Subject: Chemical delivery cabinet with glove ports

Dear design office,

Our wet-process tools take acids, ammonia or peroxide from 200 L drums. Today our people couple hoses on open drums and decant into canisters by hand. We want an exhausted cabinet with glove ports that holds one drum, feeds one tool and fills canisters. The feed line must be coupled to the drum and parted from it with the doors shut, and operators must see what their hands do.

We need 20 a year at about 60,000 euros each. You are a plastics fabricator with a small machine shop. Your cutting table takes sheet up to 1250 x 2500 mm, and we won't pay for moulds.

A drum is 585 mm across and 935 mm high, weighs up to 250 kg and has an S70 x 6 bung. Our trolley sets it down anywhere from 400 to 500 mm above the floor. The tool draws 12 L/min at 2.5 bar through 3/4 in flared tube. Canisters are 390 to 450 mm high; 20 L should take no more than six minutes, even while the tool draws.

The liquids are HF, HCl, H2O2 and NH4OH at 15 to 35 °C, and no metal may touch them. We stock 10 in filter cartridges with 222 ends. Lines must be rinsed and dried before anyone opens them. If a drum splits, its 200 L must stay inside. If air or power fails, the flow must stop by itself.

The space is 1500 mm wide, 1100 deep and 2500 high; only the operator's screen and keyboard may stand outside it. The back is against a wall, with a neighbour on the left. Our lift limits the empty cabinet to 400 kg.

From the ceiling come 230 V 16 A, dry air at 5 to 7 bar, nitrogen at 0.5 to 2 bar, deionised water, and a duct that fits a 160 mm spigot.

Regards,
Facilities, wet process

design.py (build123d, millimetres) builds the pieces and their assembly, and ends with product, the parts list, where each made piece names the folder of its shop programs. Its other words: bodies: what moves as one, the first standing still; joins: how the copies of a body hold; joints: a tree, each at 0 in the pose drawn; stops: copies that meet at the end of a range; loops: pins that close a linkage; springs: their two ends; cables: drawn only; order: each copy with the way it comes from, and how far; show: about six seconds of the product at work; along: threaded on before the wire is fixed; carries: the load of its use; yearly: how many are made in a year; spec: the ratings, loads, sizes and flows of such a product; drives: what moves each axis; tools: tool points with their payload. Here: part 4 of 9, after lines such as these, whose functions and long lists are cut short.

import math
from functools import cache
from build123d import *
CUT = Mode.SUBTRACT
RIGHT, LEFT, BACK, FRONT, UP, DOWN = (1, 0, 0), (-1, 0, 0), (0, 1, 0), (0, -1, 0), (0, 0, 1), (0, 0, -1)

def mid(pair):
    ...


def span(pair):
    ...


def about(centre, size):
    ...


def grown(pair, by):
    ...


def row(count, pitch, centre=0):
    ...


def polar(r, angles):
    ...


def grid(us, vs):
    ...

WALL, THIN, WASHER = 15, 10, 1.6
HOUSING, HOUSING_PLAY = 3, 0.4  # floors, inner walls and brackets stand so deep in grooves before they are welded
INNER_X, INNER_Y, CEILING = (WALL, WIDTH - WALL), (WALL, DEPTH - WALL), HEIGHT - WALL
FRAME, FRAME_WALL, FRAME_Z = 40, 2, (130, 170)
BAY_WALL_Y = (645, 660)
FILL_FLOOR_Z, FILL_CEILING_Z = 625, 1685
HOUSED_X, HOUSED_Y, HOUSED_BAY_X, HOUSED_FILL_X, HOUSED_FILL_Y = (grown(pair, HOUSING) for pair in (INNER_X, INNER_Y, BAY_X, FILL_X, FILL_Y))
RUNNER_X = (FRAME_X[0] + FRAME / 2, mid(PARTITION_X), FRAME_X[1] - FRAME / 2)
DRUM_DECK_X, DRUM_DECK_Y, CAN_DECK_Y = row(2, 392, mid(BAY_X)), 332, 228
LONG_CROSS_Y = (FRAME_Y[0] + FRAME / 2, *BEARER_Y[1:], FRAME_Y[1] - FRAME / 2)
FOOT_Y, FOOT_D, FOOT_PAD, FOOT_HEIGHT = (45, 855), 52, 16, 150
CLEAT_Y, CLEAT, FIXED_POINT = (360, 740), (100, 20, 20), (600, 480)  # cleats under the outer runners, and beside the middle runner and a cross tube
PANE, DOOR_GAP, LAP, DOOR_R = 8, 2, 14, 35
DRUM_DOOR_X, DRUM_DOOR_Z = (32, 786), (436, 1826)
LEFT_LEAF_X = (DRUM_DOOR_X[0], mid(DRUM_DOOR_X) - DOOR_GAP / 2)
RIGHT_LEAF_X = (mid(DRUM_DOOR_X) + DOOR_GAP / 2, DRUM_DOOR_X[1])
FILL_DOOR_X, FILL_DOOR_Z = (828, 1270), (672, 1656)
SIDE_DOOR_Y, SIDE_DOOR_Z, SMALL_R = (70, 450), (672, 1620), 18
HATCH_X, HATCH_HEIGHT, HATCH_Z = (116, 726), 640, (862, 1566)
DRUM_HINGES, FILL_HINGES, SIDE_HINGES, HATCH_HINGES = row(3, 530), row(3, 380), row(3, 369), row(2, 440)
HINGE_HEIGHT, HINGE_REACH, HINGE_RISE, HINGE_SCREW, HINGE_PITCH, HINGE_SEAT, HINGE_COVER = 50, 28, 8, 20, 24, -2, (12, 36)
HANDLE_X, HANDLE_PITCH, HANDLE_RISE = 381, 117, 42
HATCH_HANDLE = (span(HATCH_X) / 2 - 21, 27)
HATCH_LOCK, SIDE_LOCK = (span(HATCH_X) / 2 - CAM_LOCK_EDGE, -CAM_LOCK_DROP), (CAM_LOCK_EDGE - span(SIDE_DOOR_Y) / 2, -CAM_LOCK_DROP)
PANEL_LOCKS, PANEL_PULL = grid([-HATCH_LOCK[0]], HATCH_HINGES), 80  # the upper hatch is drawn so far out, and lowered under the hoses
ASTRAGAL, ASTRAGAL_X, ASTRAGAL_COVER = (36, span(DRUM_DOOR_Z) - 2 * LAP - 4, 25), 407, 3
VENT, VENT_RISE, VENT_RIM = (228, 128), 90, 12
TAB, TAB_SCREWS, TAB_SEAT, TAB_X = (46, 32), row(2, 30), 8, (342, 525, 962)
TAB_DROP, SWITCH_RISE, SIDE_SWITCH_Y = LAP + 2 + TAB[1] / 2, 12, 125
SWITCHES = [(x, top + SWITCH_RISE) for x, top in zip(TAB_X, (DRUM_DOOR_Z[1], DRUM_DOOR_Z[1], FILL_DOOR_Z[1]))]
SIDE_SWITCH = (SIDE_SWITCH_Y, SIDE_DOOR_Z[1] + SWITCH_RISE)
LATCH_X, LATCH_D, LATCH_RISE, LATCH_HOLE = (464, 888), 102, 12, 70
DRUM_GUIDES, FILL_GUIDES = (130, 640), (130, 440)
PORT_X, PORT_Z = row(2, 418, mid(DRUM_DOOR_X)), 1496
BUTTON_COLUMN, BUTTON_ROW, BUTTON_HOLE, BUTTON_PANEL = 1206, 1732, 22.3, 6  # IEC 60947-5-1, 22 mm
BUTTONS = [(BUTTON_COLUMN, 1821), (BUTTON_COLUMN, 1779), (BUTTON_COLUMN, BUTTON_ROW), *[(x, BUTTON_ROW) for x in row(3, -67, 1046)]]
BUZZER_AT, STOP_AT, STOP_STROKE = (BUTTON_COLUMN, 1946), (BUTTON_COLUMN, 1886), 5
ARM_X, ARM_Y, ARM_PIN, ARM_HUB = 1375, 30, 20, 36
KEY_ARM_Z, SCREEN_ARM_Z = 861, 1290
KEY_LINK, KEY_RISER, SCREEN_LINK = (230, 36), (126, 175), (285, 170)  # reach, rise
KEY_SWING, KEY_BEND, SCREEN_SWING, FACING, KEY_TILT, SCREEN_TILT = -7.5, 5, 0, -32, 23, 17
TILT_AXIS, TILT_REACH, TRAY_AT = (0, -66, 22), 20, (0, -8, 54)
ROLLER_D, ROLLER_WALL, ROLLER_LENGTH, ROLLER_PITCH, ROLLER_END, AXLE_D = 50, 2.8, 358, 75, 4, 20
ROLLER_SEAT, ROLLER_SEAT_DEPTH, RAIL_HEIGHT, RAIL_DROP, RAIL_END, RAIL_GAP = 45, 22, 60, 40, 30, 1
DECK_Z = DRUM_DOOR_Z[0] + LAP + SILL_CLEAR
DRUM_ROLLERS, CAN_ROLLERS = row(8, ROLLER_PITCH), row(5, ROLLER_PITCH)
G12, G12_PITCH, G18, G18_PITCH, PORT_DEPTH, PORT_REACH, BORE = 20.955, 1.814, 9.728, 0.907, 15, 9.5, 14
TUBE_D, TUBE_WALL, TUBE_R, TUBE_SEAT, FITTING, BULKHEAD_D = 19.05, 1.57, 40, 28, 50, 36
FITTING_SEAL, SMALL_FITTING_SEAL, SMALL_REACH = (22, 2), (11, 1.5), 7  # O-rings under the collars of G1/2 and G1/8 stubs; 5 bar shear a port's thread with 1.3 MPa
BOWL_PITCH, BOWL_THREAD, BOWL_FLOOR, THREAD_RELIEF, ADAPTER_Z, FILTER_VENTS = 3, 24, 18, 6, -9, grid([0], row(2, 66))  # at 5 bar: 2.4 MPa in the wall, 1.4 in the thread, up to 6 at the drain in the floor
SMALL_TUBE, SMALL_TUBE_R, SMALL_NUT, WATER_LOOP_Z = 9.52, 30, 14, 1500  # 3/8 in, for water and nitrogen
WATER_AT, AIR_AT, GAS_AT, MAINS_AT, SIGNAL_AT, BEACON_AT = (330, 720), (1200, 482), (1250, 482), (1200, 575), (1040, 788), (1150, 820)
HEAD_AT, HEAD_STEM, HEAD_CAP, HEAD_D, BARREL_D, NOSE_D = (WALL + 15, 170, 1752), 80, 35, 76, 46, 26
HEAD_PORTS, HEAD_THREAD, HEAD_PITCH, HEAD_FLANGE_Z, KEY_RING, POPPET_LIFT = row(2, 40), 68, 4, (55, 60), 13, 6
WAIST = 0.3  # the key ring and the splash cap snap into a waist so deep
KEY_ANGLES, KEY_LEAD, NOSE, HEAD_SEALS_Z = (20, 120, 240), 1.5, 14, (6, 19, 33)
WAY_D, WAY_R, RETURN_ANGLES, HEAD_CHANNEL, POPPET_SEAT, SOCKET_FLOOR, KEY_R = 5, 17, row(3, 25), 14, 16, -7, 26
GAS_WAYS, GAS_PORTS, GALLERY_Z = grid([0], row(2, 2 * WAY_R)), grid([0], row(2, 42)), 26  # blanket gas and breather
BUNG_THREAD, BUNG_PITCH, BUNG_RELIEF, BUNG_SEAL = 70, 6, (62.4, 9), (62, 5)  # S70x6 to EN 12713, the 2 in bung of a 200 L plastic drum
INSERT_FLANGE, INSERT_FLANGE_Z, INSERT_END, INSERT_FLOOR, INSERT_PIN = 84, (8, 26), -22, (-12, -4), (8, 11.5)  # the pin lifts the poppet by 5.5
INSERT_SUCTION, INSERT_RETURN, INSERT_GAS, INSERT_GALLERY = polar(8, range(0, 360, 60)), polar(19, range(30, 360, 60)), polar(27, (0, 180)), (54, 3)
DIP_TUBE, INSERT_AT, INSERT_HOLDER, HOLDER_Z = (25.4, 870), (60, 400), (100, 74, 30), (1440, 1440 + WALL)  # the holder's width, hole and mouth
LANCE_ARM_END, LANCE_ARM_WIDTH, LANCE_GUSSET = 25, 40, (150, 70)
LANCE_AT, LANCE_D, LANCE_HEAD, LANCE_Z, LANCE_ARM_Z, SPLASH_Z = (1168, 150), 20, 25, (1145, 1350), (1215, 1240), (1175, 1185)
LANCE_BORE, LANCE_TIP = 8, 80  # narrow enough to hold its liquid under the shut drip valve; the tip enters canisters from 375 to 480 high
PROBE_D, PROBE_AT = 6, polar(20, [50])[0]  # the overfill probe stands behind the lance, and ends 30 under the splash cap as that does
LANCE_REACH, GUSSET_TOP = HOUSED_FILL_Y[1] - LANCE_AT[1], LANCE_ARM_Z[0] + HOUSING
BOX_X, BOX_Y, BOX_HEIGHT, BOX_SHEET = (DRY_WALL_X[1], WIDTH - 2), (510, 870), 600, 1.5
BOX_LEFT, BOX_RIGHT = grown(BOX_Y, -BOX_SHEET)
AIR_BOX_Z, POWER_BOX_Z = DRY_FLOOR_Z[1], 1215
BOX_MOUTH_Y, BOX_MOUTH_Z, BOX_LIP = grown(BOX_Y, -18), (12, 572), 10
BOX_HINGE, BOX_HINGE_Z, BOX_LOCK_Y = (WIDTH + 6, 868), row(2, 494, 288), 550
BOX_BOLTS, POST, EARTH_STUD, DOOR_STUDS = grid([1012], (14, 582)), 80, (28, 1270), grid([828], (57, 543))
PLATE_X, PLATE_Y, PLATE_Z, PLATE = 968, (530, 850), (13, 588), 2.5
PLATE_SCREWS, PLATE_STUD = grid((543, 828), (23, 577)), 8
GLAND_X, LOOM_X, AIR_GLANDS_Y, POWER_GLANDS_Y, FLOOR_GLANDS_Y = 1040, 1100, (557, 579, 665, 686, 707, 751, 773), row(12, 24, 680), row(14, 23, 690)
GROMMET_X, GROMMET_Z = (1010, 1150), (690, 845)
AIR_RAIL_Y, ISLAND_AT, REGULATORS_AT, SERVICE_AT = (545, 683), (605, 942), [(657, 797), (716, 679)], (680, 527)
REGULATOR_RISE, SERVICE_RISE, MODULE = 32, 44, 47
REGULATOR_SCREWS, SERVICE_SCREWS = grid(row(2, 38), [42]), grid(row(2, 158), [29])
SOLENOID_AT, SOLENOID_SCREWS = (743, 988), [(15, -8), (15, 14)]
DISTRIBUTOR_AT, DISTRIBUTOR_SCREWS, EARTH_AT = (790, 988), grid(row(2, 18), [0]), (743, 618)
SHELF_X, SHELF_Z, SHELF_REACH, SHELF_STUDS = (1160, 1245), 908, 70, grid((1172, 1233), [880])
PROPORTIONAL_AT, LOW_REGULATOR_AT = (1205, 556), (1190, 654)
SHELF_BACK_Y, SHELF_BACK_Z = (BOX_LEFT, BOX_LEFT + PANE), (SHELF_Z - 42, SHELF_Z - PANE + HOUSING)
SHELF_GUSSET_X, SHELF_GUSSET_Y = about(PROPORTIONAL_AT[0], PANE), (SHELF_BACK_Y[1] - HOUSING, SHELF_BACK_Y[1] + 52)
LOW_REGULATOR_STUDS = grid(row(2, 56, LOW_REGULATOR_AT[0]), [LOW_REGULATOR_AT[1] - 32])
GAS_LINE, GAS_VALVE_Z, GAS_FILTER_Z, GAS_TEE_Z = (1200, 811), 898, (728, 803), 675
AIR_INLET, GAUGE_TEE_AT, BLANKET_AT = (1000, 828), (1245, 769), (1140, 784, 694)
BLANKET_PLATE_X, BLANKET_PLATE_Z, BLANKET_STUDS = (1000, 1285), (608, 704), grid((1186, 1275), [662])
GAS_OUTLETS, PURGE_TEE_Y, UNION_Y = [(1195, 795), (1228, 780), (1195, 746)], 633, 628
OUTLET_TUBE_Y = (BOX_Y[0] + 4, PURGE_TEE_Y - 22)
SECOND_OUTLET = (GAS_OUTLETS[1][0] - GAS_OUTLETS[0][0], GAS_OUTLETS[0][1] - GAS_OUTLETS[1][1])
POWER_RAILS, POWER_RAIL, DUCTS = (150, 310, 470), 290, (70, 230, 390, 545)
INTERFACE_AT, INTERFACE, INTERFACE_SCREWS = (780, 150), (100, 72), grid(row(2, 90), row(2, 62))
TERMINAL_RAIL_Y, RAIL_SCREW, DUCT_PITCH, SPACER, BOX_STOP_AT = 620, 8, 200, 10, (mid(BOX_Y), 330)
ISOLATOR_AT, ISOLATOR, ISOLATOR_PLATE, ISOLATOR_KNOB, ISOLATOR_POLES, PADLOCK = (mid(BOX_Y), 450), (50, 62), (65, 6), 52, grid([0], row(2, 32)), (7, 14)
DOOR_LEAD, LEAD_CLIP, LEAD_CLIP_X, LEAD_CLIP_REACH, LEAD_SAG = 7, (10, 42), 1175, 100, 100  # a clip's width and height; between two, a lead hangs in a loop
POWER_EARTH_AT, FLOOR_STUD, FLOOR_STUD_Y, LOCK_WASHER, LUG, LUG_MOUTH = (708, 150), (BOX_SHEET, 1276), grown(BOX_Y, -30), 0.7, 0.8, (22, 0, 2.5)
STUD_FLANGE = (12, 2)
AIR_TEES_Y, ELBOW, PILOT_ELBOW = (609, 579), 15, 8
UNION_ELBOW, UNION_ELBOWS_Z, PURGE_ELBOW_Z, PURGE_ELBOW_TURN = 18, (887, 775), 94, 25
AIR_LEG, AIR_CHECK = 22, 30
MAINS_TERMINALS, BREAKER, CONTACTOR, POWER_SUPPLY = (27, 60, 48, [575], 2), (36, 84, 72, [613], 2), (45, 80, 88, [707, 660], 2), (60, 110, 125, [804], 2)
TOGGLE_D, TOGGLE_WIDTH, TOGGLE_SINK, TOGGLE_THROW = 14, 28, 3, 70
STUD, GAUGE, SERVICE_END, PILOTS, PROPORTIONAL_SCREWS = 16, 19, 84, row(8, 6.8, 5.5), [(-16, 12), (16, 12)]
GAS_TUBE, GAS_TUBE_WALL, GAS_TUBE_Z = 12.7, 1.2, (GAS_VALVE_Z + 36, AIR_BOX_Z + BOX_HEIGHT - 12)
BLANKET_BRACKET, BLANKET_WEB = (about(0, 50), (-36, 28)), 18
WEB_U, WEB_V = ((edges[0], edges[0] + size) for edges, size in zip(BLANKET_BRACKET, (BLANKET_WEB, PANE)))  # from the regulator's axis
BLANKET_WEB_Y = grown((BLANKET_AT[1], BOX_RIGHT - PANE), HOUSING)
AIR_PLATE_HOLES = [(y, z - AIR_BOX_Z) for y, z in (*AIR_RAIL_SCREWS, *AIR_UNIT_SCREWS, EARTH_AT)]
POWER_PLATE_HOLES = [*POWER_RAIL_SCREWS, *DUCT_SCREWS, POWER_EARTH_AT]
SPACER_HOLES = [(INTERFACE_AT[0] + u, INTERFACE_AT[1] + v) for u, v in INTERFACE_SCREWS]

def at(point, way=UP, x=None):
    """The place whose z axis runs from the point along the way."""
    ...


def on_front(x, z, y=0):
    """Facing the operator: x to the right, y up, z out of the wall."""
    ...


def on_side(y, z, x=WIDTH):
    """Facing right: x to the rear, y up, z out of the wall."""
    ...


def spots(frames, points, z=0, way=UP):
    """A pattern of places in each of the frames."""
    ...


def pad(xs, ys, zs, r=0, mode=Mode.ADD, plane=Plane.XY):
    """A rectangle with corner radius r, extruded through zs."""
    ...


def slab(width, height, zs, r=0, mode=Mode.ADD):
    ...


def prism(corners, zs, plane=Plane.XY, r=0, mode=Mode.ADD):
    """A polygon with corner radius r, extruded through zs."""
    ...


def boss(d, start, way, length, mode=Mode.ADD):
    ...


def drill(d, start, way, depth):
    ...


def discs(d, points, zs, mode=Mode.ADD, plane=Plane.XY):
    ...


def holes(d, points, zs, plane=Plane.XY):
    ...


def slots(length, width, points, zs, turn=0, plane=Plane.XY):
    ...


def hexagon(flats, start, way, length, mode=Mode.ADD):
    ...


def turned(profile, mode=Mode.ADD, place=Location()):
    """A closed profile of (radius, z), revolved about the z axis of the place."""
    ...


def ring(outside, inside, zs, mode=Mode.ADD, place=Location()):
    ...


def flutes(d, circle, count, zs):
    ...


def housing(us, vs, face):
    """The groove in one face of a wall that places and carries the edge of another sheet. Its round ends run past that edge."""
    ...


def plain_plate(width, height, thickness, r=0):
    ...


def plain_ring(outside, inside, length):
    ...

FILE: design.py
def keyed(zs, play=0, mode=Mode.ADD):
    """A disc with the three keys that code the chemical, or with play the room for one."""
    with BuildSketch(Plane.XY.offset(zs[0])) as outline:
        Circle(KEY_R + play)
        with Locations(*polar(KEY_R, KEY_ANGLES)):
            Circle(3 + play)
        fillet([v for v in outline.vertices() if abs(math.hypot(v.X, v.Y) - KEY_R - play) < 0.01 and abs(v.Y) > 1], 3 - play)
    extrude(outline.sketch, span(zs), dir=UP, mode=mode)


def make_key_ring():
    with BuildPart() as part:
        keyed((0, KEY_RING))
        chamfer(part.edges().group_by(Axis.Z)[0], KEY_LEAD)
        bore = BARREL_D / 2 - 0.1 - WAIST
        turned([(0, 0), (bore, 0), (bore, KEY_RING - 0.6), (bore + 0.6, KEY_RING), (0, KEY_RING)], CUT)
    return part.part

def make_head_nut():
    """It turns between the stem's flange and the cap, and so draws the head in and jacks it out."""
    (under, over), top, bore = HEAD_FLANGE_Z, HEAD_STEM - 0.3, BARREL_D / 2 + 0.1
    with BuildPart() as part:
        turned([(HEAD_THREAD / 2, under - 10), (42, under - 10), (42, over + 8), (34, top), (bore, top), (bore, over), (HEAD_THREAD / 2, over)])
        holes(HEAD_THREAD + 1, [(0, 0)], (over - THREAD_RELIEF, over))
        flutes(10, 89, 12, (under - 10, top))
    return part.part


def head_socket(outside, bottom):
    """What takes the head: its cone and bore pilot the barrel before the keys arrive."""
    top, crest = HEAD_FLANGE_Z[0], HEAD_THREAD / 2
    floor, barrel, nose = top - KEY_RING - 1, BARREL_D / 2, NOSE_D / 2
    with BuildPart() as part:
        turned([*outside, (crest - 3, top - 18), (crest, top - 18), (crest, top - 1), (crest - 1, top),
                (KEY_R - 0.5, top), (KEY_R - 0.5, floor), (barrel, floor - 5), (barrel, 11), (nose + 1, 11), (nose, 9), (nose, bottom), (0, bottom)])
        keyed((floor, top), 0.25, CUT)
        chamfer(part.faces().sort_by(Axis.Z)[-1].inner_wires()[0].edges(), 1)
    return part.part


def make_parking_socket():
    """It shuts the gas gallery, and drains suction and return to the sump."""
    with BuildPart() as part:
        add(head_socket([(0, -15), (HEAD_THREAD / 2 - 3, -15)], SOCKET_FLOOR))
        for d, z in ((6, SOCKET_FLOOR + 3.5), (5, NOSE - 1.5)):
            drill(d, (0, 0, z), FRONT, HEAD_THREAD / 2)
    return part.part


def make_drum_insert():
    """The drum's half of the coupling, screwed into its bung. Suction rises through the floor; return and blanket gas go down beside the dip tube."""
    (under, over), bung, root, rim = INSERT_FLANGE_Z, BUNG_THREAD / 2, BUNG_RELIEF[0] / 2, INSERT_FLANGE / 2
    with BuildPart() as part:
        add(head_socket([(0, INSERT_END), (bung - 3, INSERT_END), (bung, INSERT_END + 3), (bung, under - BUNG_RELIEF[1]), (root, under - BUNG_RELIEF[1]), (root, under),
                         (rim, under), (rim, over), (HEAD_THREAD / 2 - 3, over)], INSERT_FLOOR[1]))
        flutes(10, INSERT_FLANGE + 5, 12, INSERT_FLANGE_Z)
        holes(DIP_TUBE[0], [(0, 0)], (INSERT_END, INSERT_FLOOR[0]))
        holes(6, [(0, 0)], INSERT_FLOOR)
        holes(5.5, INSERT_SUCTION, INSERT_FLOOR)
        holes(5.5, INSERT_RETURN, (INSERT_END, NOSE))
        holes(INSERT_GALLERY[0], [(0, 0)], about(GALLERY_Z, INSERT_GALLERY[1]))
        holes(4.5, INSERT_GAS, (INSERT_END, GALLERY_Z + INSERT_GALLERY[1] / 2))
    return part.part


def make_insert_pin():
    (d, height), stud = INSERT_PIN, span(INSERT_FLOOR)
    with BuildPart() as part:
        turned([(0, -stud), (2.5, -stud), (3, 0.5 - stud), (3, 0), (d / 2, 0), (d / 2, height - 0.5), (d / 2 - 0.5, height), (0, height)])
    return part.part


def make_dip_tube():
    """It ends 890 under the bung's face, just over the floor of the drum."""
    return plain_ring(DIP_TUBE[0], DIP_TUBE[0] - 2 * TUBE_WALL, DIP_TUBE[1])


def make_insert_holder():
    """The insert hangs here over the sump while no drum is in the bay."""
    width, hole, mouth = INSERT_HOLDER
    with BuildPart() as part:
        pad((HOUSED_X[0] - INSERT_AT[0], INSERT_FLANGE / 2), about(0, width), (0, WALL))
        holes(hole, [(0, 0)], (0, WALL))
        pad((0, width), about(0, mouth), (0, WALL), mode=CUT)
    return part.part


# ---- Filling lance

def make_lance_arm():
    with BuildPart() as part:
        pad(about(0, LANCE_ARM_WIDTH), (-LANCE_ARM_END, LANCE_REACH), (0, span(LANCE_ARM_Z)), 3)
        housing(about(0, THIN), (LANCE_REACH - LANCE_GUSSET[0], LANCE_REACH), 0)
        holes(LANCE_D, [(0, 0)], (0, span(LANCE_ARM_Z)))
        holes(PROBE_D + 1, [PROBE_AT], (0, span(LANCE_ARM_Z)))
        drill(6, (0, -LANCE_ARM_END, span(LANCE_ARM_Z) / 2), BACK, 20)
    return part.part


def make_lance_gusset():
    reach, drop = LANCE_GUSSET
    with BuildPart() as part:
        prism([(0, 0), (-reach, 0), (-reach, -THIN), (-THIN, -drop), (0, -drop)], (0, THIN))
    return part.part


def make_lance():
    length = span(LANCE_Z)
    with BuildPart() as part:
        r, bore, top = LANCE_D / 2 - 0.1, LANCE_BORE / 2, length + LANCE_HEAD
        turned([(bore, 0.5), (bore + 0.5, 0), (r - 1, 0), (r, 4), (r, length), (16, length), (16, top), (G12 / 2, top), (G12 / 2, top - PORT_DEPTH), (BORE / 2, top - PORT_DEPTH),
                (BORE / 2, LANCE_TIP), (bore, LANCE_TIP - (BORE / 2 - bore) * math.tan(math.radians(20)))])
        ring(LANCE_D, 2 * (r - WAIST), [z - LANCE_Z[0] for z in SPLASH_Z], CUT)
    return part.part


def make_splash_cap():
    with BuildPart() as part:
        r = LANCE_D / 2 - 0.1 - WAIST
        turned([(r, 0), (28, 0), (28, 5), (24, span(SPLASH_Z)), (r, span(SPLASH_Z))])
        holes(PROBE_D, [PROBE_AT], (0, span(SPLASH_Z)))
    return part.part


def make_thumb_screw():
    with BuildPart() as part:
        turned([(0, -20), (3, -20), (3, 0), (6, 0), (6, 10), (12, 10), (12, 15), (0, 15)])
    return part.part


# ---- Enclosures: across, up from their floor, and out, as the right wall has them

def enclosure():
    sheet, (back, front) = BOX_SHEET, BOX_X
    flange = front - BOX_LIP
    pad(BOX_Y, (0, BOX_HEIGHT), (back, flange + sheet), 2)
    pad(grown(BOX_MOUTH_Y, sheet), grown(BOX_MOUTH_Z, sheet), (flange, front), 3)
    pad(grown(BOX_Y, -sheet), (sheet, BOX_HEIGHT - sheet), (back + sheet, flange), mode=CUT)
    pad(BOX_MOUTH_Y, BOX_MOUTH_Z, (flange, front), 2, CUT)
    discs(12, PLATE_SCREWS, (back, PLATE_X - PLATE))
    discs(6, PLATE_SCREWS, (back, PLATE_X + PLATE_STUD))
    for x, z in BOX_BOLTS:
        drill(9, (BOX_Y[0], z, x), RIGHT, sheet)
    for y, way in ((BOX_LEFT, RIGHT), (BOX_RIGHT, LEFT)):
        boss(6, (y, *EARTH_STUD), way, STUD)
    x, y = BOX_HINGE
    for z in BOX_HINGE_Z:
        boss(4, (y, z - 22, x), BACK, 44)
        for zs in ((z - 22, z - 10.05), (z + 10.05, z + 22)):
            boss(8, (y, zs[0], x), BACK, span(zs))
            pad((y - 0.5, y + 2), zs, (flange, x))


def make_signal_socket():
    """Takes the cable of the wet tool that the cabinet feeds."""
    with BuildPart() as part:
        hexagon(19, (0, 0, 0), UP, 4)
        boss(16, (0, 0, 0), DOWN, 10)
        boss(15, (0, 0, 4), UP, 12)
        ring(12, 8.2, (7, 16), CUT)  # M12 to IEC 61076-2-101
        holes(0.8, [(0, 0), *polar(2.75, row(7, 45))], (9, 16))
    return part.part


def make_earth_stud():
    """Copper-plated weld stud M6, origin on its flange, which is left free of paint."""
    with BuildPart() as part:
        turned([(0, -STUD), (2.5, -STUD), (3, 0.5 - STUD), (3, 0), (STUD_FLANGE[0] / 2, 0), (STUD_FLANGE[0] / 2, STUD_FLANGE[1]), (0, STUD_FLANGE[1])])
    return part.part


def gland_plate(ys, z, way):
    """A strip of 4 with M12 threads, on the roof or floor of an enclosure."""
    pad(grown((ys[0], ys[-1]), 14), sorted((z, z + 4 * way[1])), about(GLAND_X, 28))
    for y in ys:
        drill(12, (y, z, GLAND_X), way, 4)


def make_air_enclosure():
    left, right = grown(BOX_Y, -BOX_SHEET)
    with BuildPart() as part:
        enclosure()
        gland_plate(AIR_GLANDS_Y, BOX_HEIGHT, FRONT)
        for x, y in (GAS_LINE, AIR_INLET):
            boss(30, (y, BOX_HEIGHT, x), FRONT, 4)
            drill(20, (y, BOX_HEIGHT, x), FRONT, 4)
        pad([z - AIR_BOX_Z for z in GROMMET_Z], GROMMET_X, (BOX_Y[0], left), 20, CUT, Plane.YZ)
        for x, z in GAS_OUTLETS:
            boss(22, (BOX_Y[0], z - AIR_BOX_Z, x), RIGHT, 4)
            drill(16, (BOX_Y[0], z - AIR_BOX_Z, x), RIGHT, 4)
        for x, z in SHELF_STUDS + LOW_REGULATOR_STUDS:
            boss(6, (left, z - AIR_BOX_Z, x), RIGHT, STUD)
        for x, z in BLANKET_STUDS:
            boss(6, (right, z - AIR_BOX_Z, x), LEFT, STUD)
    return part.part


def make_power_enclosure():
    with BuildPart() as part:
        enclosure()
        gland_plate(POWER_GLANDS_Y, BOX_HEIGHT, FRONT)
        gland_plate(FLOOR_GLANDS_Y, 0, BACK)
        boss(30, (MAINS_AT[1], BOX_HEIGHT, MAINS_AT[0]), FRONT, 4)
        drill(20, (MAINS_AT[1], BOX_HEIGHT, MAINS_AT[0]), FRONT, 4)
    return part.part


def enclosure_door():
    x, y = BOX_HINGE
    ys, zs, face = grown(BOX_Y, -3), (3, BOX_HEIGHT - 3), x - 1
    pad(ys, zs, (face - 14, face), 2)
    pad(grown(ys, -BOX_SHEET), grown(zs, -BOX_SHEET), (face - 14, face - BOX_SHEET), mode=CUT)
    pad(grown(BOX_MOUTH_Y, 4), grown(BOX_MOUTH_Z, 4), (BOX_X[1], face), 6)  # foamed-in gasket
    pad(grown(BOX_MOUTH_Y, -3), grown(BOX_MOUTH_Z, -3), (BOX_X[1], face - BOX_SHEET), 2, CUT)
    for z in BOX_HINGE_Z:
        drill(12, (y, z - 23, x), BACK, 46)
        boss(8, (y, z - 10, x), BACK, 20)
        pad((y - 9, y), about(z, 20), (face - BOX_SHEET, face))
        drill(4.06, (y, z - 10, x), BACK, 20)
    discs(6, DOOR_STUDS, (face - STUD - 2, face))
    holes(20.06, [(BOX_LOCK_Y, BOX_HEIGHT / 2)], (face - BOX_SHEET, face))


def make_air_enclosure_door():
    with BuildPart() as part:
        enclosure_door()
    return part.part


def make_power_enclosure_door():
    with BuildPart() as part:
        enclosure_door()
        holes(BUTTON_HOLE, [BOX_STOP_AT, ISOLATOR_AT], (BOX_X[1], BOX_HINGE[0]))
    return part.part


def make_enclosure_lock():
    """Quarter-turn lock, origin on the door's face; its cam lies behind the enclosure's flange."""
    with BuildPart() as part:
        cam = BOX_X[1] - BOX_LIP - (BOX_HINGE[0] - 1)
        turned([(0, cam), (12, cam), (12, -BOX_SHEET - 0.03), (10, -BOX_SHEET - 0.03), (10, 0.03), (14, 0.03), (13, 4), (7, 4), (7, 1), (0, 1)])
        slab(3, 10, (1, 4))
        pad((-32, 10), about(0, 18), (cam - 3, cam), 4)
    return part.part


def mounting_plate():
    pad(PLATE_Y, PLATE_Z, (0, PLATE), 8)
    holes(8, PLATE_SCREWS, (0, PLATE))


def make_air_plate():
    with BuildPart() as part:
        mounting_plate()
        holes(4, AIR_PLATE_HOLES, (0, PLATE))
    return part.part


def make_power_plate():
    with BuildPart() as part:
        mounting_plate()
        holes(4, POWER_PLATE_HOLES, (0, PLATE))
        holes(3, SPACER_HOLES, (0, PLATE))
    return part.part


def din_rail(length):
    """EN 60715 top hat, 35 x 7.5."""
    with BuildPart() as part:
        half = [(13.5, 0), (13.5, 6.5), (17.5, 6.5), (17.5, 7.5), (12.5, 7.5), (12.5, 1)]
        prism([*half, *[(-y, z) for y, z in reversed(half)]], about(0, length), Plane.YZ)
        holes(4.5, grid(row(2, length - 2 * RAIL_SCREW), [0]), (0, 1))
        slots(14, 5.2, grid(row(int(length // 22) - 1, 22), [0]), (0, 1))
    return part.part


def make_short_rail():
    return din_rail(span(AIR_RAIL_Y))


def make_long_rail():
    return din_rail(POWER_RAIL)


def rail_foot(width):
    """The groove and the two catches by which a unit clips on a top hat rail."""
    half = [(17.6, 4), (17, 6.5), (17.5, 6.5), (17.5, 7.5)]
    prism([*half, *[(-y, z) for y, z in reversed(half)]], about(0, width), Plane.YZ, mode=CUT)


def rail_unit(width, height, depth):
    """A modular device: terminals above and below its stepped front."""
    with BuildPart() as part:
        slab(width, height, (4, 0.7 * depth))
        slab(width, height / 2, (4, depth))
        holes(3.5, grid(row(max(int(width / 9), 1), 9), row(2, 0.78 * height)), (0.7 * depth - 4, depth))
        rail_foot(width)
    return part.part


def make_switch_case():
    """The breaker, with the well for its lever."""
    width, height, depth, _, _ = BREAKER
    with BuildPart() as part:
        add(rail_unit(width, height, depth))
        drill(TOGGLE_D + 0.06, (-TOGGLE_WIDTH / 2 - 0.03, 0, depth - TOGGLE_SINK), RIGHT, TOGGLE_WIDTH + 0.06)
    return part.part


def make_switch_lever():
    """Origin on its pivot."""
    with BuildPart() as part:
        boss(TOGGLE_D, (-TOGGLE_WIDTH / 2, 0, 0), RIGHT, TOGGLE_WIDTH)
        pad(about(0, 4), (0, 16), about(0, TOGGLE_WIDTH), 1.5, plane=Plane.YZ)
    return part.part


def make_isolator_collar():
    """Origin on the door's face. Its holes line up with the handle's for a padlock when the mains is off."""
    (side, thickness), (shackle, height) = ISOLATOR_PLATE, PADLOCK
    with BuildPart() as part:
        slab(side, side, (0, thickness), 6)
        ring(side - 3, ISOLATOR_KNOB + 0.06, (thickness, height + shackle))
        boss(22, (0, 0, 0), DOWN, 16)
        holes(12.06, [(0, 0)], (-16, thickness))
        drill(shackle, (-side / 2, 0, height), RIGHT, side)
    return part.part


def make_isolator_handle():
    seat, (shackle, height) = ISOLATOR_PLATE[1], PADLOCK
    with BuildPart() as part:
        discs(12, [(0, 0)], (-16, seat))
        discs(ISOLATOR_KNOB, [(0, 0)], (seat, seat + 3))
        slab(14, ISOLATOR_KNOB - 2, (seat, 36), 6)
        drill(shackle, (0, -ISOLATOR_KNOB / 2, height), BACK, ISOLATOR_KNOB)
    return part.part


def make_isolator():
    """Origin behind the door, on the stub of its collar."""
    side, depth = ISOLATOR
    with BuildPart() as part:
        slab(side, side, (0, depth), 4)
        holes(22, [(0, 0)], (0, 16))
        holes(7, ISOLATOR_POLES, (depth - 6, depth))
    return part.part


def make_lead_clip():
    """The lead runs through it along x."""
    width, height = LEAD_CLIP
    with BuildPart() as part:
        slab(28, 28, (0, 2), 3)
        slab(width, 6, (0, height))
        boss(DOOR_LEAD + 4, (-width / 2, 0, height), RIGHT, width)
        drill(DOOR_LEAD, (-width / 2, 0, height), RIGHT, width)
    return part.part


def make_wiring_duct():
    with BuildPart() as part:
        slab(POWER_RAIL - 30, 25, (0, 40))
        slab(POWER_RAIL, 22, (2, 40), mode=CUT)
        for x in row(20, 12.5):
            pad(about(x, 4), about(0, 25), (10, 40), mode=CUT)
        holes(4.5, grid(row(2, DUCT_PITCH), [0]), (0, 2))
    return part.part


def make_interface_board():
    with BuildPart() as part:
        slab(*INTERFACE, (0, 1.6), 2)
        holes(3.2, INTERFACE_SCREWS, (0, 1.6))
    return part.part


def make_board_spacer():
    with BuildPart() as part:
        hexagon(5.5, (0, 0, 0), UP, SPACER)
        boss(3, (0, 0, 0), DOWN, 6)
        drill(3, (0, 0, SPACER), DOWN, 7)
    return part.part


# ---- Air and nitrogen units: origin on the plate or wall that carries them

def screw_heads(d, places, way):
    """Socket heads of the screws that hold a bought unit together."""
    for place in places:
        boss(d, place, way, d / 2)
        hexagon(d / 2, Vector(place) + Vector(way) * d / 4, way, d / 4, CUT)


def make_valve_island():
    with BuildPart() as part:
        pad(about(0, 92), (-21, 48), (4, 40), 2)
        pad((-46, -23), (-19, 48), (40, 57), 2)
        pad((34, 46), (-19, 48), (40, 52), 2)
        for y in row(5, 4.5, 17):
            pad((-39, -32), about(y, 2.5), (54, 57), mode=CUT)  # exhaust louvres
        boss(14, (-29, 18, 57), UP, 6)
        screw_heads(4, [(-40, 40, 57), (-34, 2, 57), (40, 44, 52), (40, -15, 52)], UP)
        for x in PILOTS:
            pad(about(x, 6.3), (-12, 20), (40, 56))
            boss(5.5, (x, -21, 30), FRONT, 5)
        holes(2.2, grid([x + u for x in PILOTS for u in row(2, 3)], [14]), (55, 56))  # manual overrides
        pad(grown((PILOTS[0], PILOTS[-1]), 3.4), about(0, 0.6), (55.4, 56), mode=CUT)
        rail_foot(92)
    return part.part


def make_pilot_solenoid():
    return plain_plate(6.3, 27, 17, 1)


def make_regulator_body():
    with BuildPart() as part:
        pad(about(0, 48), (0, 48), (0, 2), 3)
        pad(about(0, 36), (-17, 19), (0, 2 * REGULATOR_RISE - 12), 5)
        pad(about(0, 54), about(0, 26), about(REGULATOR_RISE, 26), 2)
        boss(31, (0, 19, REGULATOR_RISE), BACK, 8)
        drill(G18, (-27, 0, REGULATOR_RISE), RIGHT, 54)
        drill(G18, (0, -3, 2 * REGULATOR_RISE - 12), DOWN, 8)
        holes(4.5, REGULATOR_SCREWS, (0, 2))
    return part.part


def fluted_knob(d, height):
    with BuildPart() as part:
        turned([(0, 0), (d / 2, 0), (d / 2, height - 3), (d / 2 - 3, height), (0, height)])
        flutes(3, d + 1, 14, (height / 4, height))
    return part.part


def make_regulator_knob():
    return fluted_knob(26, 35)


def make_service_knob():
    return fluted_knob(41, 52)


def make_shut_off_knob():
    with BuildPart() as part:
        turned([(0, 0), (16, 0), (16, 12), (20, 14), (20, 34), (17, 37), (0, 37)])
        slab(46, 12, (14, 37), 3)
    return part.part


def make_service_unit():
    """Shut-off valve, regulator and branch module in a row."""
    with BuildPart() as part:
        for x in row(3, MODULE):
            pad(about(x, MODULE - 1), (SERVICE_RISE - 28, SERVICE_RISE + 28), (-23, 24), 9, plane=Plane.XZ)
            boss(38, (x, 23, SERVICE_RISE), BACK, 4 if x else 9)
        pad(about(0, 2 * SERVICE_END), about(0, 38), about(SERVICE_RISE, 36), 3)
        for u, v in SERVICE_SCREWS:
            pad(about(u, 12), (-19, v + 8), (0, 2))
            pad(about(u, 8), about(0, 30), (0, SERVICE_RISE))
        boss(14, (MODULE, -23, SERVICE_RISE), FRONT, 15)  # silencer of the shut-off valve
        drill(G18, (-SERVICE_END, 0, SERVICE_RISE), RIGHT, 2 * SERVICE_END)
        drill(G18, (0, -4, SERVICE_RISE + 28), DOWN, 8)
        holes(4.5, SERVICE_SCREWS, (0, 2))
    return part.part


def make_pressure_switch():
    with BuildPart() as part:
        hexagon(22, (0, 0, 0), UP, 14)
        slab(27, 27, (14, 70), 3)
        pad(about(0, 26), (-38, -13), (24, 60), 3)
        holes(20, [(0, 0)], (62, 70))  # over the setting screw
        screw_heads(5, [(0, -38, 38)], FRONT)
        pad(about(0, 26), (-38, -37.5), about(50, 0.6), mode=CUT)  # seam of the plug's lid
    return part.part


def gauge_case(d):
    with BuildPart() as part:
        turned([(0, -7), (G18 / 2, -7), (G18 / 2, 0), (7, 0), (7, 4), (d / 2, 4), (d / 2, GAUGE + 2), (d / 2 - 1.5, GAUGE + 2), (d / 2 - 1.5, GAUGE - 1), (0, GAUGE - 1)])
    return part.part


def gauge_dial(d):
    with BuildPart() as part:
        discs(d - 3, [(0, 0)], (0, 1))
        with BuildSketch(Plane.XY.offset(1)) as ticks:
            with PolarLocations(0.37 * d, 11, -45, 297):
                Rectangle(0.1 * d, 0.5)
        extrude(ticks.sketch, -0.3, mode=CUT)
    return part.part


def gauge_needle(d):
    with BuildPart() as part:
        prism([(-0.14 * d, -1.5), (0.36 * d, -0.2), (0.36 * d, 0.2), (-0.14 * d, 1.5)], (0, 0.6))
        discs(5, [(0, 0)], (0, 1))
    return part.part


def push_in_elbow(thread, d, tube):
    """The tube leaves along x."""
    with BuildPart() as part:
        boss(thread, (0, 0, 0), DOWN, 0.7 * thread)
        hexagon(d, (0, 0, 0), UP, 0.4 * d)
        boss(0.9 * d, (0, 0, 0), UP, 2 * d)
        boss(d, (-0.5 * d, 0, 1.45 * d), RIGHT, 2 * d)
        drill(tube, (1.5 * d, 0, 1.45 * d), LEFT, 1.5 * d)
        drill(0.3 * d, (0, 0, -thread), UP, thread + 1.5 * d)
    return part.part


def push_in_tee(d, stud=0, outlet=8):
    """The run lies along y, the branch along x."""
    with BuildPart() as part:
        boss(d, (0, -1.4 * d, 0), BACK, 2.8 * d)
        boss(0.9 * d, (0, 0, 0), RIGHT, 1.4 * d)
        boss(G18, (0, 0, 0), RIGHT, 1.4 * d + stud)
        drill(outlet, (0, -1.4 * d, 0), BACK, 2.8 * d)
        drill(8, (0, -1.4 * d, 0), BACK, 1.8 * d)
        drill(6 if stud else 8, (0, 0, 0), RIGHT, 1.4 * d + stud)
    return part.part


def make_air_union():
    with BuildPart() as part:
        ring(ELBOW, 8, (-16, 16))
    return part.part


def make_union_elbow():
    """Its tubes leave along x and y."""
    with BuildPart() as part:
        slab(13, 13, about(0, 13))
        fillet(part.edges(), 3)
        for d, mode in ((12, Mode.ADD), (6, CUT)):
            for way in (RIGHT, BACK):
                boss(d, (0, 0, 0), way, UNION_ELBOW, mode)
    return part.part


def make_air_connector():
    with BuildPart() as part:
        hexagon(13, (0, 0, 0), UP, 14)
        boss(G18, (0, 0, 0), DOWN, 7)
        holes(8, [(0, 0)], (2, 14))
        holes(5, [(0, 0)], (-7, 14))
    return part.part


def make_dump_valve():
    with BuildPart() as part:
        pad((-10, 20), about(0, 52), (0, 2), 2)
        slab(19, 51, (2, 72), 2)
        boss(12, (0, -44, 52), BACK, 95)
        boss(11, (0, 44, 52), LEFT, 10)
        screw_heads(5, [(-9.5, y, 56) for y in row(2, 38)], LEFT)
        holes(4.5, SOLENOID_SCREWS, (0, 2))
    return part.part


def make_air_distributor():
    with BuildPart() as part:
        slab(50, 16, (0, 2), 2)
        for x in row(3, 18):
            boss(9, (x, 0, 0), UP, 26)
            boss(9, (x, -10, 17), BACK, 20)
            for y, way in ((6, BACK), (-6, FRONT)):
                boss(14, (x, y, 17), way, 16)
        boss(6, (18, 22, 17), BACK, 20)  # blanking plug
        holes(4.5, DISTRIBUTOR_SCREWS, (0, 2))
    return part.part


def make_shelf_back():
    with BuildPart() as part:
        pad(SHELF_X, SHELF_BACK_Z, (0, PANE))
        housing(SHELF_GUSSET_X, SHELF_BACK_Z, 0)
        holes(6.6, SHELF_STUDS, (0, PANE))
    return part.part


def make_shelf_top():
    with BuildPart() as part:
        pad(SHELF_X, (BOX_LEFT, BOX_LEFT + SHELF_REACH), (0, PANE))
        housing(SHELF_X, SHELF_BACK_Y, 0)
        housing(SHELF_GUSSET_X, SHELF_GUSSET_Y, 0)
        holes(4.5, [(PROPORTIONAL_AT[0] + u, PROPORTIONAL_AT[1] + v) for u, v in PROPORTIONAL_SCREWS], (0, PANE))
    return part.part


def make_shelf_gusset():
    with BuildPart() as part:
        reach, drop, toe = span(SHELF_GUSSET_Y), span(SHELF_BACK_Z), HOUSING + 4
        prism([(0, 0), (reach, 0), (reach, -toe), (toe, -drop), (0, -drop)], (0, PANE))
    return part.part


def make_proportional_regulator():
    with BuildPart() as part:
        slab(46, 44, (0, 32), 3)
        slab(50, 48, (32, 52), 3)
        slab(48, 46, (52, 85), 5)
        cover_screws = grid(row(2, 41), row(2, 39))
        holes(10, cover_screws, (52, 85))
        screw_heads(6, [(u, v, 52) for u, v in cover_screws], UP)
        slab(50, 48, about(42, 0.6), mode=CUT)  # seam between body and pilot stage
        slab(49, 47, about(42, 0.6), 3)
        pad((0, 25), about(0, 28), (4, 32))
        drill(2, (25, 12, 36), LEFT, 3)  # bleed hole
        hexagon(11, (0, -22, 17), FRONT, 5)  # plug in the gauge port
        boss(9, (0, -11, 85), UP, 16)
        boss(16, (-30, 0, 17), RIGHT, 60)
        boss(12, (30, 0, 17), RIGHT, 15)
        boss(11, (39, 0, 17), (0, 0.9, -0.44), 18)
        ring(12, 9, (15, 16.5), CUT, at((39, 0, 17), (0, 0.9, -0.44)))  # under the release collar
        holes(4, PROPORTIONAL_SCREWS, (0, 10))
    return part.part


def make_purge_regulator():
    """On the left wall: z out of the wall, y down."""
    with BuildPart() as part:
        pad(about(0, 72), (-18, 42), (0, 2), 4)
        slab(40, 36, (0, 48), 4)
        boss(28, (0, -25, 27), BACK, 58)
        boss(24, (0, 33, 27), BACK, 28)
        holes(3, [(u, 27 + v) for u, v in polar(12.5, range(0, 360, 30))], (-61, -38), Plane.XZ)
        boss(36, (0, 28, 27), BACK, 4)  # panel nut
        ring(26, 23, (54, 55), CUT, at((0, 0, 27), BACK))  # seam of the knob's cap
        hexagon(16, (22, 0, 27), RIGHT, 6)
        for y in row(2, 26):
            pad((18, 20), about(y, 2), about(27, 22), mode=CUT)
        boss(14, (-36, 0, 27), RIGHT, 80)
        boss(11, (38, 0, 27), BACK, 22)
        holes(6.6, [(x - LOW_REGULATOR_AT[0], LOW_REGULATOR_AT[1] - z) for x, z in LOW_REGULATOR_STUDS], (0, 2))
    return part.part


def earth_lug(d):
    """A ring terminal; its wire leaves along x."""
    with BuildPart() as part:
        discs(2 * d, [(0, 0)], (0, LUG))
        pad((0, 14), about(0, 3), (0, LUG))
        boss(4.6, LUG_MOUTH, LEFT, 11)
        drill(3, LUG_MOUTH, LEFT, 8)
        holes(d + 0.4, [(0, 0)], (0, LUG))
    return part.part


def lock_washer(d):
    with BuildPart() as part:
        outside = {4: 8, 6: 11}[d]
        ring(outside, d + 0.4, (0, LOCK_WASHER))
        flutes(1.2, outside, 8, (0, LOCK_WASHER))
    return part.part


def make_edge_trim():
    with BuildPart() as part:
        slab(span(GROMMET_X), span(GROMMET_Z), (-BOX_SHEET, 0), 20)
        slab(span(GROMMET_X) + 1, span(GROMMET_Z) + 1, (-BOX_SHEET - 2, -BOX_SHEET), 20.5)
        slab(span(GROMMET_X) + 18, span(GROMMET_Z) + 18, (0, 3), 29)
        slab(span(GROMMET_X) - 6, span(GROMMET_Z) - 6, (-4, 3), 17, CUT)
    return part.part


@cache
def gas_bulkhead(tube):
    """With compression nuts: for 1/2 in tube at its far end, and for this tube over its hexagon."""
    with BuildPart() as part:
        hexagon(24, (0, 0, 0), UP, 6)
        hexagon(21, (0, 0, 8), UP, 14)
        boss(17, (0, 0, 0), UP, 10)
        boss(20, (0, 0, 0), DOWN, 36)
        holes(tube, [(0, 0)], (8, 22))
        holes(GAS_TUBE, [(0, 0)], (-36, -22))
        holes(tube - 2.5, [(0, 0)], (-36, 22))
    return part.part


def make_gas_tube():
    return plain_ring(GAS_TUBE, GAS_TUBE - 2 * GAS_TUBE_WALL, span(GAS_TUBE_Z))


def make_gas_valve():
    """Origin amid the ball, the stem toward -y."""
    with BuildPart() as part:
        slab(26, 26, (-26, 23), 3)
        boss(17, (0, 0, -62), UP, 112)
        for z, flats, length in ((23, 24, 8), (35, 21, 15), (-36, 24, 8), (-56, 21, 15)):
            hexagon(flats, (0, 0, z), UP, length)
        boss(10, (0, 0, -62), DOWN, GAS_VALVE_Z - 62 - GAS_FILTER_Z[1])
        hexagon(14, (0, 0, -76), UP, 12)
        boss(17, (0, 0, 0), FRONT, 30)
        hexagon(22, (0, -15, 0), FRONT, 4)
        hexagon(14, (0, 13, 0), BACK, 6)
        holes(GAS_TUBE, [(0, 0)], (GAS_TUBE_Z[0] - GAS_VALVE_Z, 50))
        holes(6, [(0, 0)], (-100, 50))
        drill(8.06, (0, -30, 0), BACK, 24)
        drill(12.06, (0, -6.03, 0), BACK, 12.06)
    return part.part


def make_gas_valve_handle():
    with BuildPart() as part:
        boss(12, (0, -6, 0), BACK, 12)
        boss(8, (0, -6, 0), FRONT, 26)
        boss(19, (0, -31, 0), FRONT, 16)
        pad(about(0, 14), (-32, 56), (44, 55), 5, plane=Plane.XZ)
        drill(6.5, (9.5, -43, 0), LEFT, 3.5)
        screw_heads(5, [(6, -43, 0)], RIGHT)
        holes(6, [(0, 0)], (-7, 7))
    return part.part


def make_gas_filter():
    """Origin at the foot of its barrel."""
    length = span(GAS_FILTER_Z)
    with BuildPart() as part:
        boss(28, (0, 0, 0), UP, length - 14)
        hexagon(26, (0, 0, length - 14), UP, 14)
        hexagon(14, (0, 0, length), UP, 16)
        hexagon(14, (0, 0, -3), DOWN, 14)
        boss(10, (0, 0, 0), DOWN, 34)
        holes(10, [(0, 0)], (length, length + 16))
        holes(6, [(0, 0)], (-34, length))
    return part.part


def make_gas_cross():
    """Feeds both regulators, and by an elbow the gauge."""
    top, reach = GAS_FILTER_Z[0] - GAS_TEE_Z, GAUGE_TEE_AT[0] - GAS_LINE[0]
    with BuildPart() as part:
        boss(12, (0, 0, -20), UP, top)
        hexagon(14, (0, 0, top - 34), UP, 14)
        boss(11, (-20, 0, 0), RIGHT, reach + 20)
        hexagon(14, (14, 0, 0), RIGHT, 18)
        pad(about(reach, 14), about(0, 14), about(0, 14), 3)
        hexagon(14, (reach, -9, 0), FRONT, 14)
        boss(10, (reach, 0, 0), FRONT, 36)
        holes(10, [(0, 0)], (top - 34, top))
        holes(6, [(0, 0)], (-20, top))
    return part.part


def make_gauge_guard():
    with BuildPart() as part:
        boss(27, (0, -13, 0), BACK, 30)
        boss(12, (0, -18, 0), BACK, 6)
        boss(13, (0, 0, 0), DOWN, 40)
        pad((-14, 0), about(0, 16), (-56, -36))
        drill(10, (0, 17, 0), FRONT, 11)
        drill(G18, (0, 0, -47), LEFT, 8)
        pad((0, 10), about(0, 60), (-80, -20), mode=CUT)
    return part.part


def make_blanket_wall_plate():
    with BuildPart() as part:
        pad(BLANKET_PLATE_X, BLANKET_PLATE_Z, (0, PANE), 3)
        holes(6.6, BLANKET_STUDS, (0, PANE))
        housing([BLANKET_AT[0] + u for u in WEB_U], [BLANKET_AT[2] + v for v in WEB_V], PANE)
    return part.part


def make_blanket_web():
    return plain_plate(BLANKET_WEB, span(BLANKET_WEB_Y), PANE)


def make_blanket_bracket():
    with BuildPart() as part:
        pad(*BLANKET_BRACKET, (0, PANE))
        housing(WEB_U, WEB_V, 0)
        holes(BUTTON_HOLE, [(0, 0)], (0, PANE))
    return part.part


def make_blanket_regulator():
    """Origin behind its bracket, z toward the knob, y up; its outlet faces the same way."""
    with BuildPart() as part:
        turned([(0, -26), (17, -26), (17, -6), (22, -6), (22, 0), (11, 0), (11, 16), (5, 16), (5, 20), (0, 20)])
        boss(10, (0, -70, -16), BACK, 110)
        boss(20, (0, -110, -16), BACK, 44)
        boss(50, (0, 58, -24), UP, 22)
        boss(18, (0, 58, -2), UP, 26)
    return part.part


def make_blanket_knob():
    with BuildPart() as part:
        turned([(5, 0), (15, 0), (15, 15), (13, 17), (0, 17), (0, 4), (5, 4)])
        flutes(4, 32, 10, (4, 17))
    return part.part


def make_small_bulkhead():
    with BuildPart() as part:
        hexagon(19, (0, 0, 0), UP, 14)
        boss(16, (0, 0, 0), DOWN, 20)
        for z, way in ((14, DOWN), (-20, UP)):
            drill(SMALL_TUBE, (0, 0, z), way, SMALL_NUT)
        holes(6.35, [(0, 0)], (-20, 14))
    return part.part

def make_purge_diffuser():
    """Its orifice lets 2.5 L/min of nitrogen at most into the control compartment. Its tube is pushed in from behind the wall."""
    with BuildPart() as part:
        hexagon(19, (0, 0, 0), UP, 6)
        boss(16, (0, 0, 0), DOWN, WALL)
        turned([(0, 6), (8, 6), (8, 34), (6, 36), (0, 36)])  # porous sleeve
        holes(4, [(0, 0)], (0, 32))
        holes(0.3, [(0, 0)], (-WALL, 0))
        drill(SMALL_TUBE, (0, 0, -WALL), UP, SMALL_NUT)
    return part.part


def make_outlet_tube():
    return plain_ring(SMALL_TUBE, SMALL_TUBE - 2 * TUBE_WALL, span(OUTLET_TUBE_Y))


def make_gas_union():
    with BuildPart() as part:
        turned([(0, -28), (9, -28), (9, -8), (6.5, -8), (6.5, 8), (9, 8), (9, 28), (0, 28)])
        hexagon(17, (0, 0, -4), UP, 8)
        holes(SMALL_TUBE, [(0, 0)], (-28, 28))
    return part.part


def make_purge_tee():
    """With its reducer, non-return valve and elbow at +z, and a second outlet beside the first."""
    beside = Vector(SECOND_OUTLET)
    with BuildPart() as part:
        turned([(0, -42), (9.5, -42), (9.5, -14), (7, -14), (7, 12), (4.5, 12), (4.5, 25), (6.5, 25), (6.5, 66), (5, 66), (5, PURGE_ELBOW_Z + 7, 2), (0, PURGE_ELBOW_Z + 7)])
        for z in row(3, 14, 45):
            ring(14, 11.5, about(z, 1.5), CUT)
        ring(9, 6, (0, UNION_ELBOW), place=PURGE_ELBOW)
        boss(13, (0, 0, 0), FRONT, AIR_LEG)
        boss(13, (0, 0, 0), beside.normalized(), beside.length)
        discs(17, [SECOND_OUTLET], (-36, 8))
        holes(6, [SECOND_OUTLET], (-36, 3))
        holes(SMALL_TUBE, [(0, 0), SECOND_OUTLET], (-42, OUTLET_TUBE_Y[1] - PURGE_TEE_Y))
        drill(4, (0, 0, 0), beside.normalized(), beside.length)
        holes(6.5, [(0, 0)], (-42, PURGE_ELBOW_Z + 4))
        holes(6, [(0, 0)], (0, UNION_ELBOW), Plane(PURGE_ELBOW))
        drill(5, (0, 0, 0), FRONT, AIR_LEG)
        drill(G18, (0, -AIR_LEG, 0), BACK, SMALL_REACH + 2)
    return part.part


def make_air_check_valve():
    """Keeps the nitrogen from running off through the exhaust of the drying air's regulator."""
    with BuildPart() as part:
        turned([(2.5, -SMALL_REACH), (G18 / 2, -SMALL_REACH), (G18 / 2, 0), (8.5, 0), (8.5, AIR_CHECK), (3, AIR_CHECK), (3, AIR_CHECK - 12), (2.5, AIR_CHECK - 12)])
    return part.part


# ---- Where the modules stand

OVER, HALF_TURN, ORIGIN = Rot(180, 0, 0), Rot(0, 0, 180), [(0, 0)]
FEET = [Pos(x, y, 0) for x, y in grid(RUNNER_X, FOOT_Y)]
SIDE_CLEATS = [on_side(y, FRAME_Z[0] - CLEAT[1] / 2, x) for x, y in grid((WALL, INNER_X[1] - CLEAT[2]), CLEAT_Y)]
FLOOR_CLEATS = [*[at((x, FIXED_POINT[1], FRAME_Z[1]), DOWN, BACK) for x in about(RUNNER_X[1], FRAME + CLEAT[1])],
                *[at((FIXED_POINT[0], y, FRAME_Z[1]), DOWN) for y in about(LONG_CROSS_Y[1], FRAME + CLEAT[1])]]
LEFT_LEAF, RIGHT_LEAF = (on_front(mid(xs), mid(DRUM_DOOR_Z)) for xs in (LEFT_LEAF_X, RIGHT_LEAF_X))
FILL_DOOR, SIDE_DOOR = on_front(mid(FILL_DOOR_X), mid(FILL_DOOR_Z)), on_side(mid(SIDE_DOOR_Y), mid(SIDE_DOOR_Z))
HATCHES = [on_front(mid(HATCH_X), z, BAY_WALL_Y[0]) for z in (HATCH_Z[0], HATCH_Z[1] - DOOR_GAP)]
HANGINGS = [(LEFT_LEAF, LEFT_LEAF_X, -1, DRUM_HINGES), (RIGHT_LEAF, RIGHT_LEAF_X, 1, DRUM_HINGES), (FILL_DOOR, FILL_DOOR_X, 1, FILL_HINGES),
            (SIDE_DOOR, SIDE_DOOR_Y, 1, SIDE_HINGES), (HATCHES[0], HATCH_X, -1, HATCH_HINGES)]
HINGES = [door * Pos(side * (span(us) + DOOR_GAP) / 2, h, HINGE_RISE) * Rot(0, 0, 90 + 90 * side) for door, us, side, heights in HANGINGS for h in heights]
HANDLES = [on_front(HANDLE_X, mid(DRUM_DOOR_Z)), *[hatch * Pos(HATCH_HANDLE[0], s * HATCH_HANDLE[1]) for hatch, s in zip(HATCHES, (-1, 1))],
           HATCHES[1] * Pos(-HATCH_HANDLE[0], HATCH_HANDLE[1])]
CAM_LOCKS = [SIDE_DOOR * Pos(*SIDE_LOCK) * HALF_TURN, *[hatch * Pos(HATCH_LOCK[0], s * HATCH_LOCK[1]) for hatch, s in zip(HATCHES, (-1, 1))],
             *[HATCHES[1] * Pos(*lock) * HALF_TURN for lock in PANEL_LOCKS]]
ASTRAGAL_BACK = on_front(ASTRAGAL_X, mid(DRUM_DOOR_Z), PANE + ASTRAGAL[2])
FRONT_DOORS = [(LEFT_LEAF_X, DRUM_DOOR_Z), (RIGHT_LEAF_X, DRUM_DOOR_Z), (FILL_DOOR_X, FILL_DOOR_Z)]
VENTS = [on_front(mid(xs), zs[0] + VENT_RISE) for xs, zs in FRONT_DOORS]
TABS = [at((x, PANE, zs[1] - TAB_DROP), BACK, LEFT) for x, (_, zs) in zip(TAB_X, FRONT_DOORS)]
DOOR_SWITCHES = [*[at((x, WALL, z), BACK, LEFT) for x, z in SWITCHES], at((INNER_X[1], *SIDE_SWITCH), LEFT, FRONT)]
LATCHES = [on_front(x, mid(zs)) for x, zs in zip(LATCH_X, (DRUM_DOOR_Z, FILL_DOOR_Z))]
BAR_GUIDES = [latch * Pos(0, s * v) * Rot(90, 0, 0) for latch, vs in zip(LATCHES, (DRUM_GUIDES, FILL_GUIDES)) for s in (1, -1) for v in vs]
PORTS = [on_front(x, PORT_Z) for x in PORT_X]
BUTTON_PLACES = [on_front(x, z) for x, z in BUTTONS]
BOXES = [on_side(0, z, 0) for z in (AIR_BOX_Z, POWER_BOX_Z)]
BOX_FACE = BOX_HINGE[0] - 1
BOX_SEATS = [box * at((BOX_LEFT, z, x), RIGHT) for box in BOXES for x, z in BOX_BOLTS]
STOPS = [on_front(*STOP_AT), BOXES[1] * Pos(*BOX_STOP_AT, BOX_FACE)]
KEY_PIVOT = Pos(ARM_X, ARM_Y, KEY_ARM_Z) * Rot(0, 0, KEY_SWING)
KEY_ELBOW = KEY_PIVOT * Pos(KEY_LINK[0], 0, KEY_LINK[1]) * Rot(0, 0, KEY_BEND)
KEY_WRIST = KEY_ELBOW * Pos(KEY_RISER[0], 0, KEY_RISER[1]) * Rot(0, 0, FACING - KEY_SWING - KEY_BEND)
KEY_TRAY = KEY_WRIST * Pos(TRAY_AT) * Rot(KEY_TILT, 0, 0)
SCREEN_PIVOT = Pos(ARM_X, ARM_Y, SCREEN_ARM_Z) * Rot(0, 0, SCREEN_SWING)
SCREEN_WRIST = SCREEN_PIVOT * Pos(SCREEN_LINK[0], 0, SCREEN_LINK[1]) * Rot(0, 0, FACING - SCREEN_SWING)
SCREEN_HINGE = SCREEN_WRIST * Pos(TILT_AXIS) * Rot(90 - SCREEN_TILT, 0, 0)
SCREEN_BACK = SCREEN_HINGE * Pos(0, 0, TILT_REACH)
ARM_MOUNTS = [on_side(ARM_Y, z) for z in (KEY_ARM_Z, SCREEN_ARM_Z)]
DRUM_DECKS = [on_side(DRUM_DECK_Y, DECK_Z - ROLLER_D / 2, x) for x in DRUM_DECK_X]
CAN_DECK = on_front(mid(FILL_DOOR_X), FILL_FLOOR_Z + RAIL_DROP, CAN_DECK_Y)
ROLLERS = spots(DRUM_DECKS, grid(DRUM_ROLLERS, [0])) + spots([CAN_DECK], grid(CAN_ROLLERS, [0]))
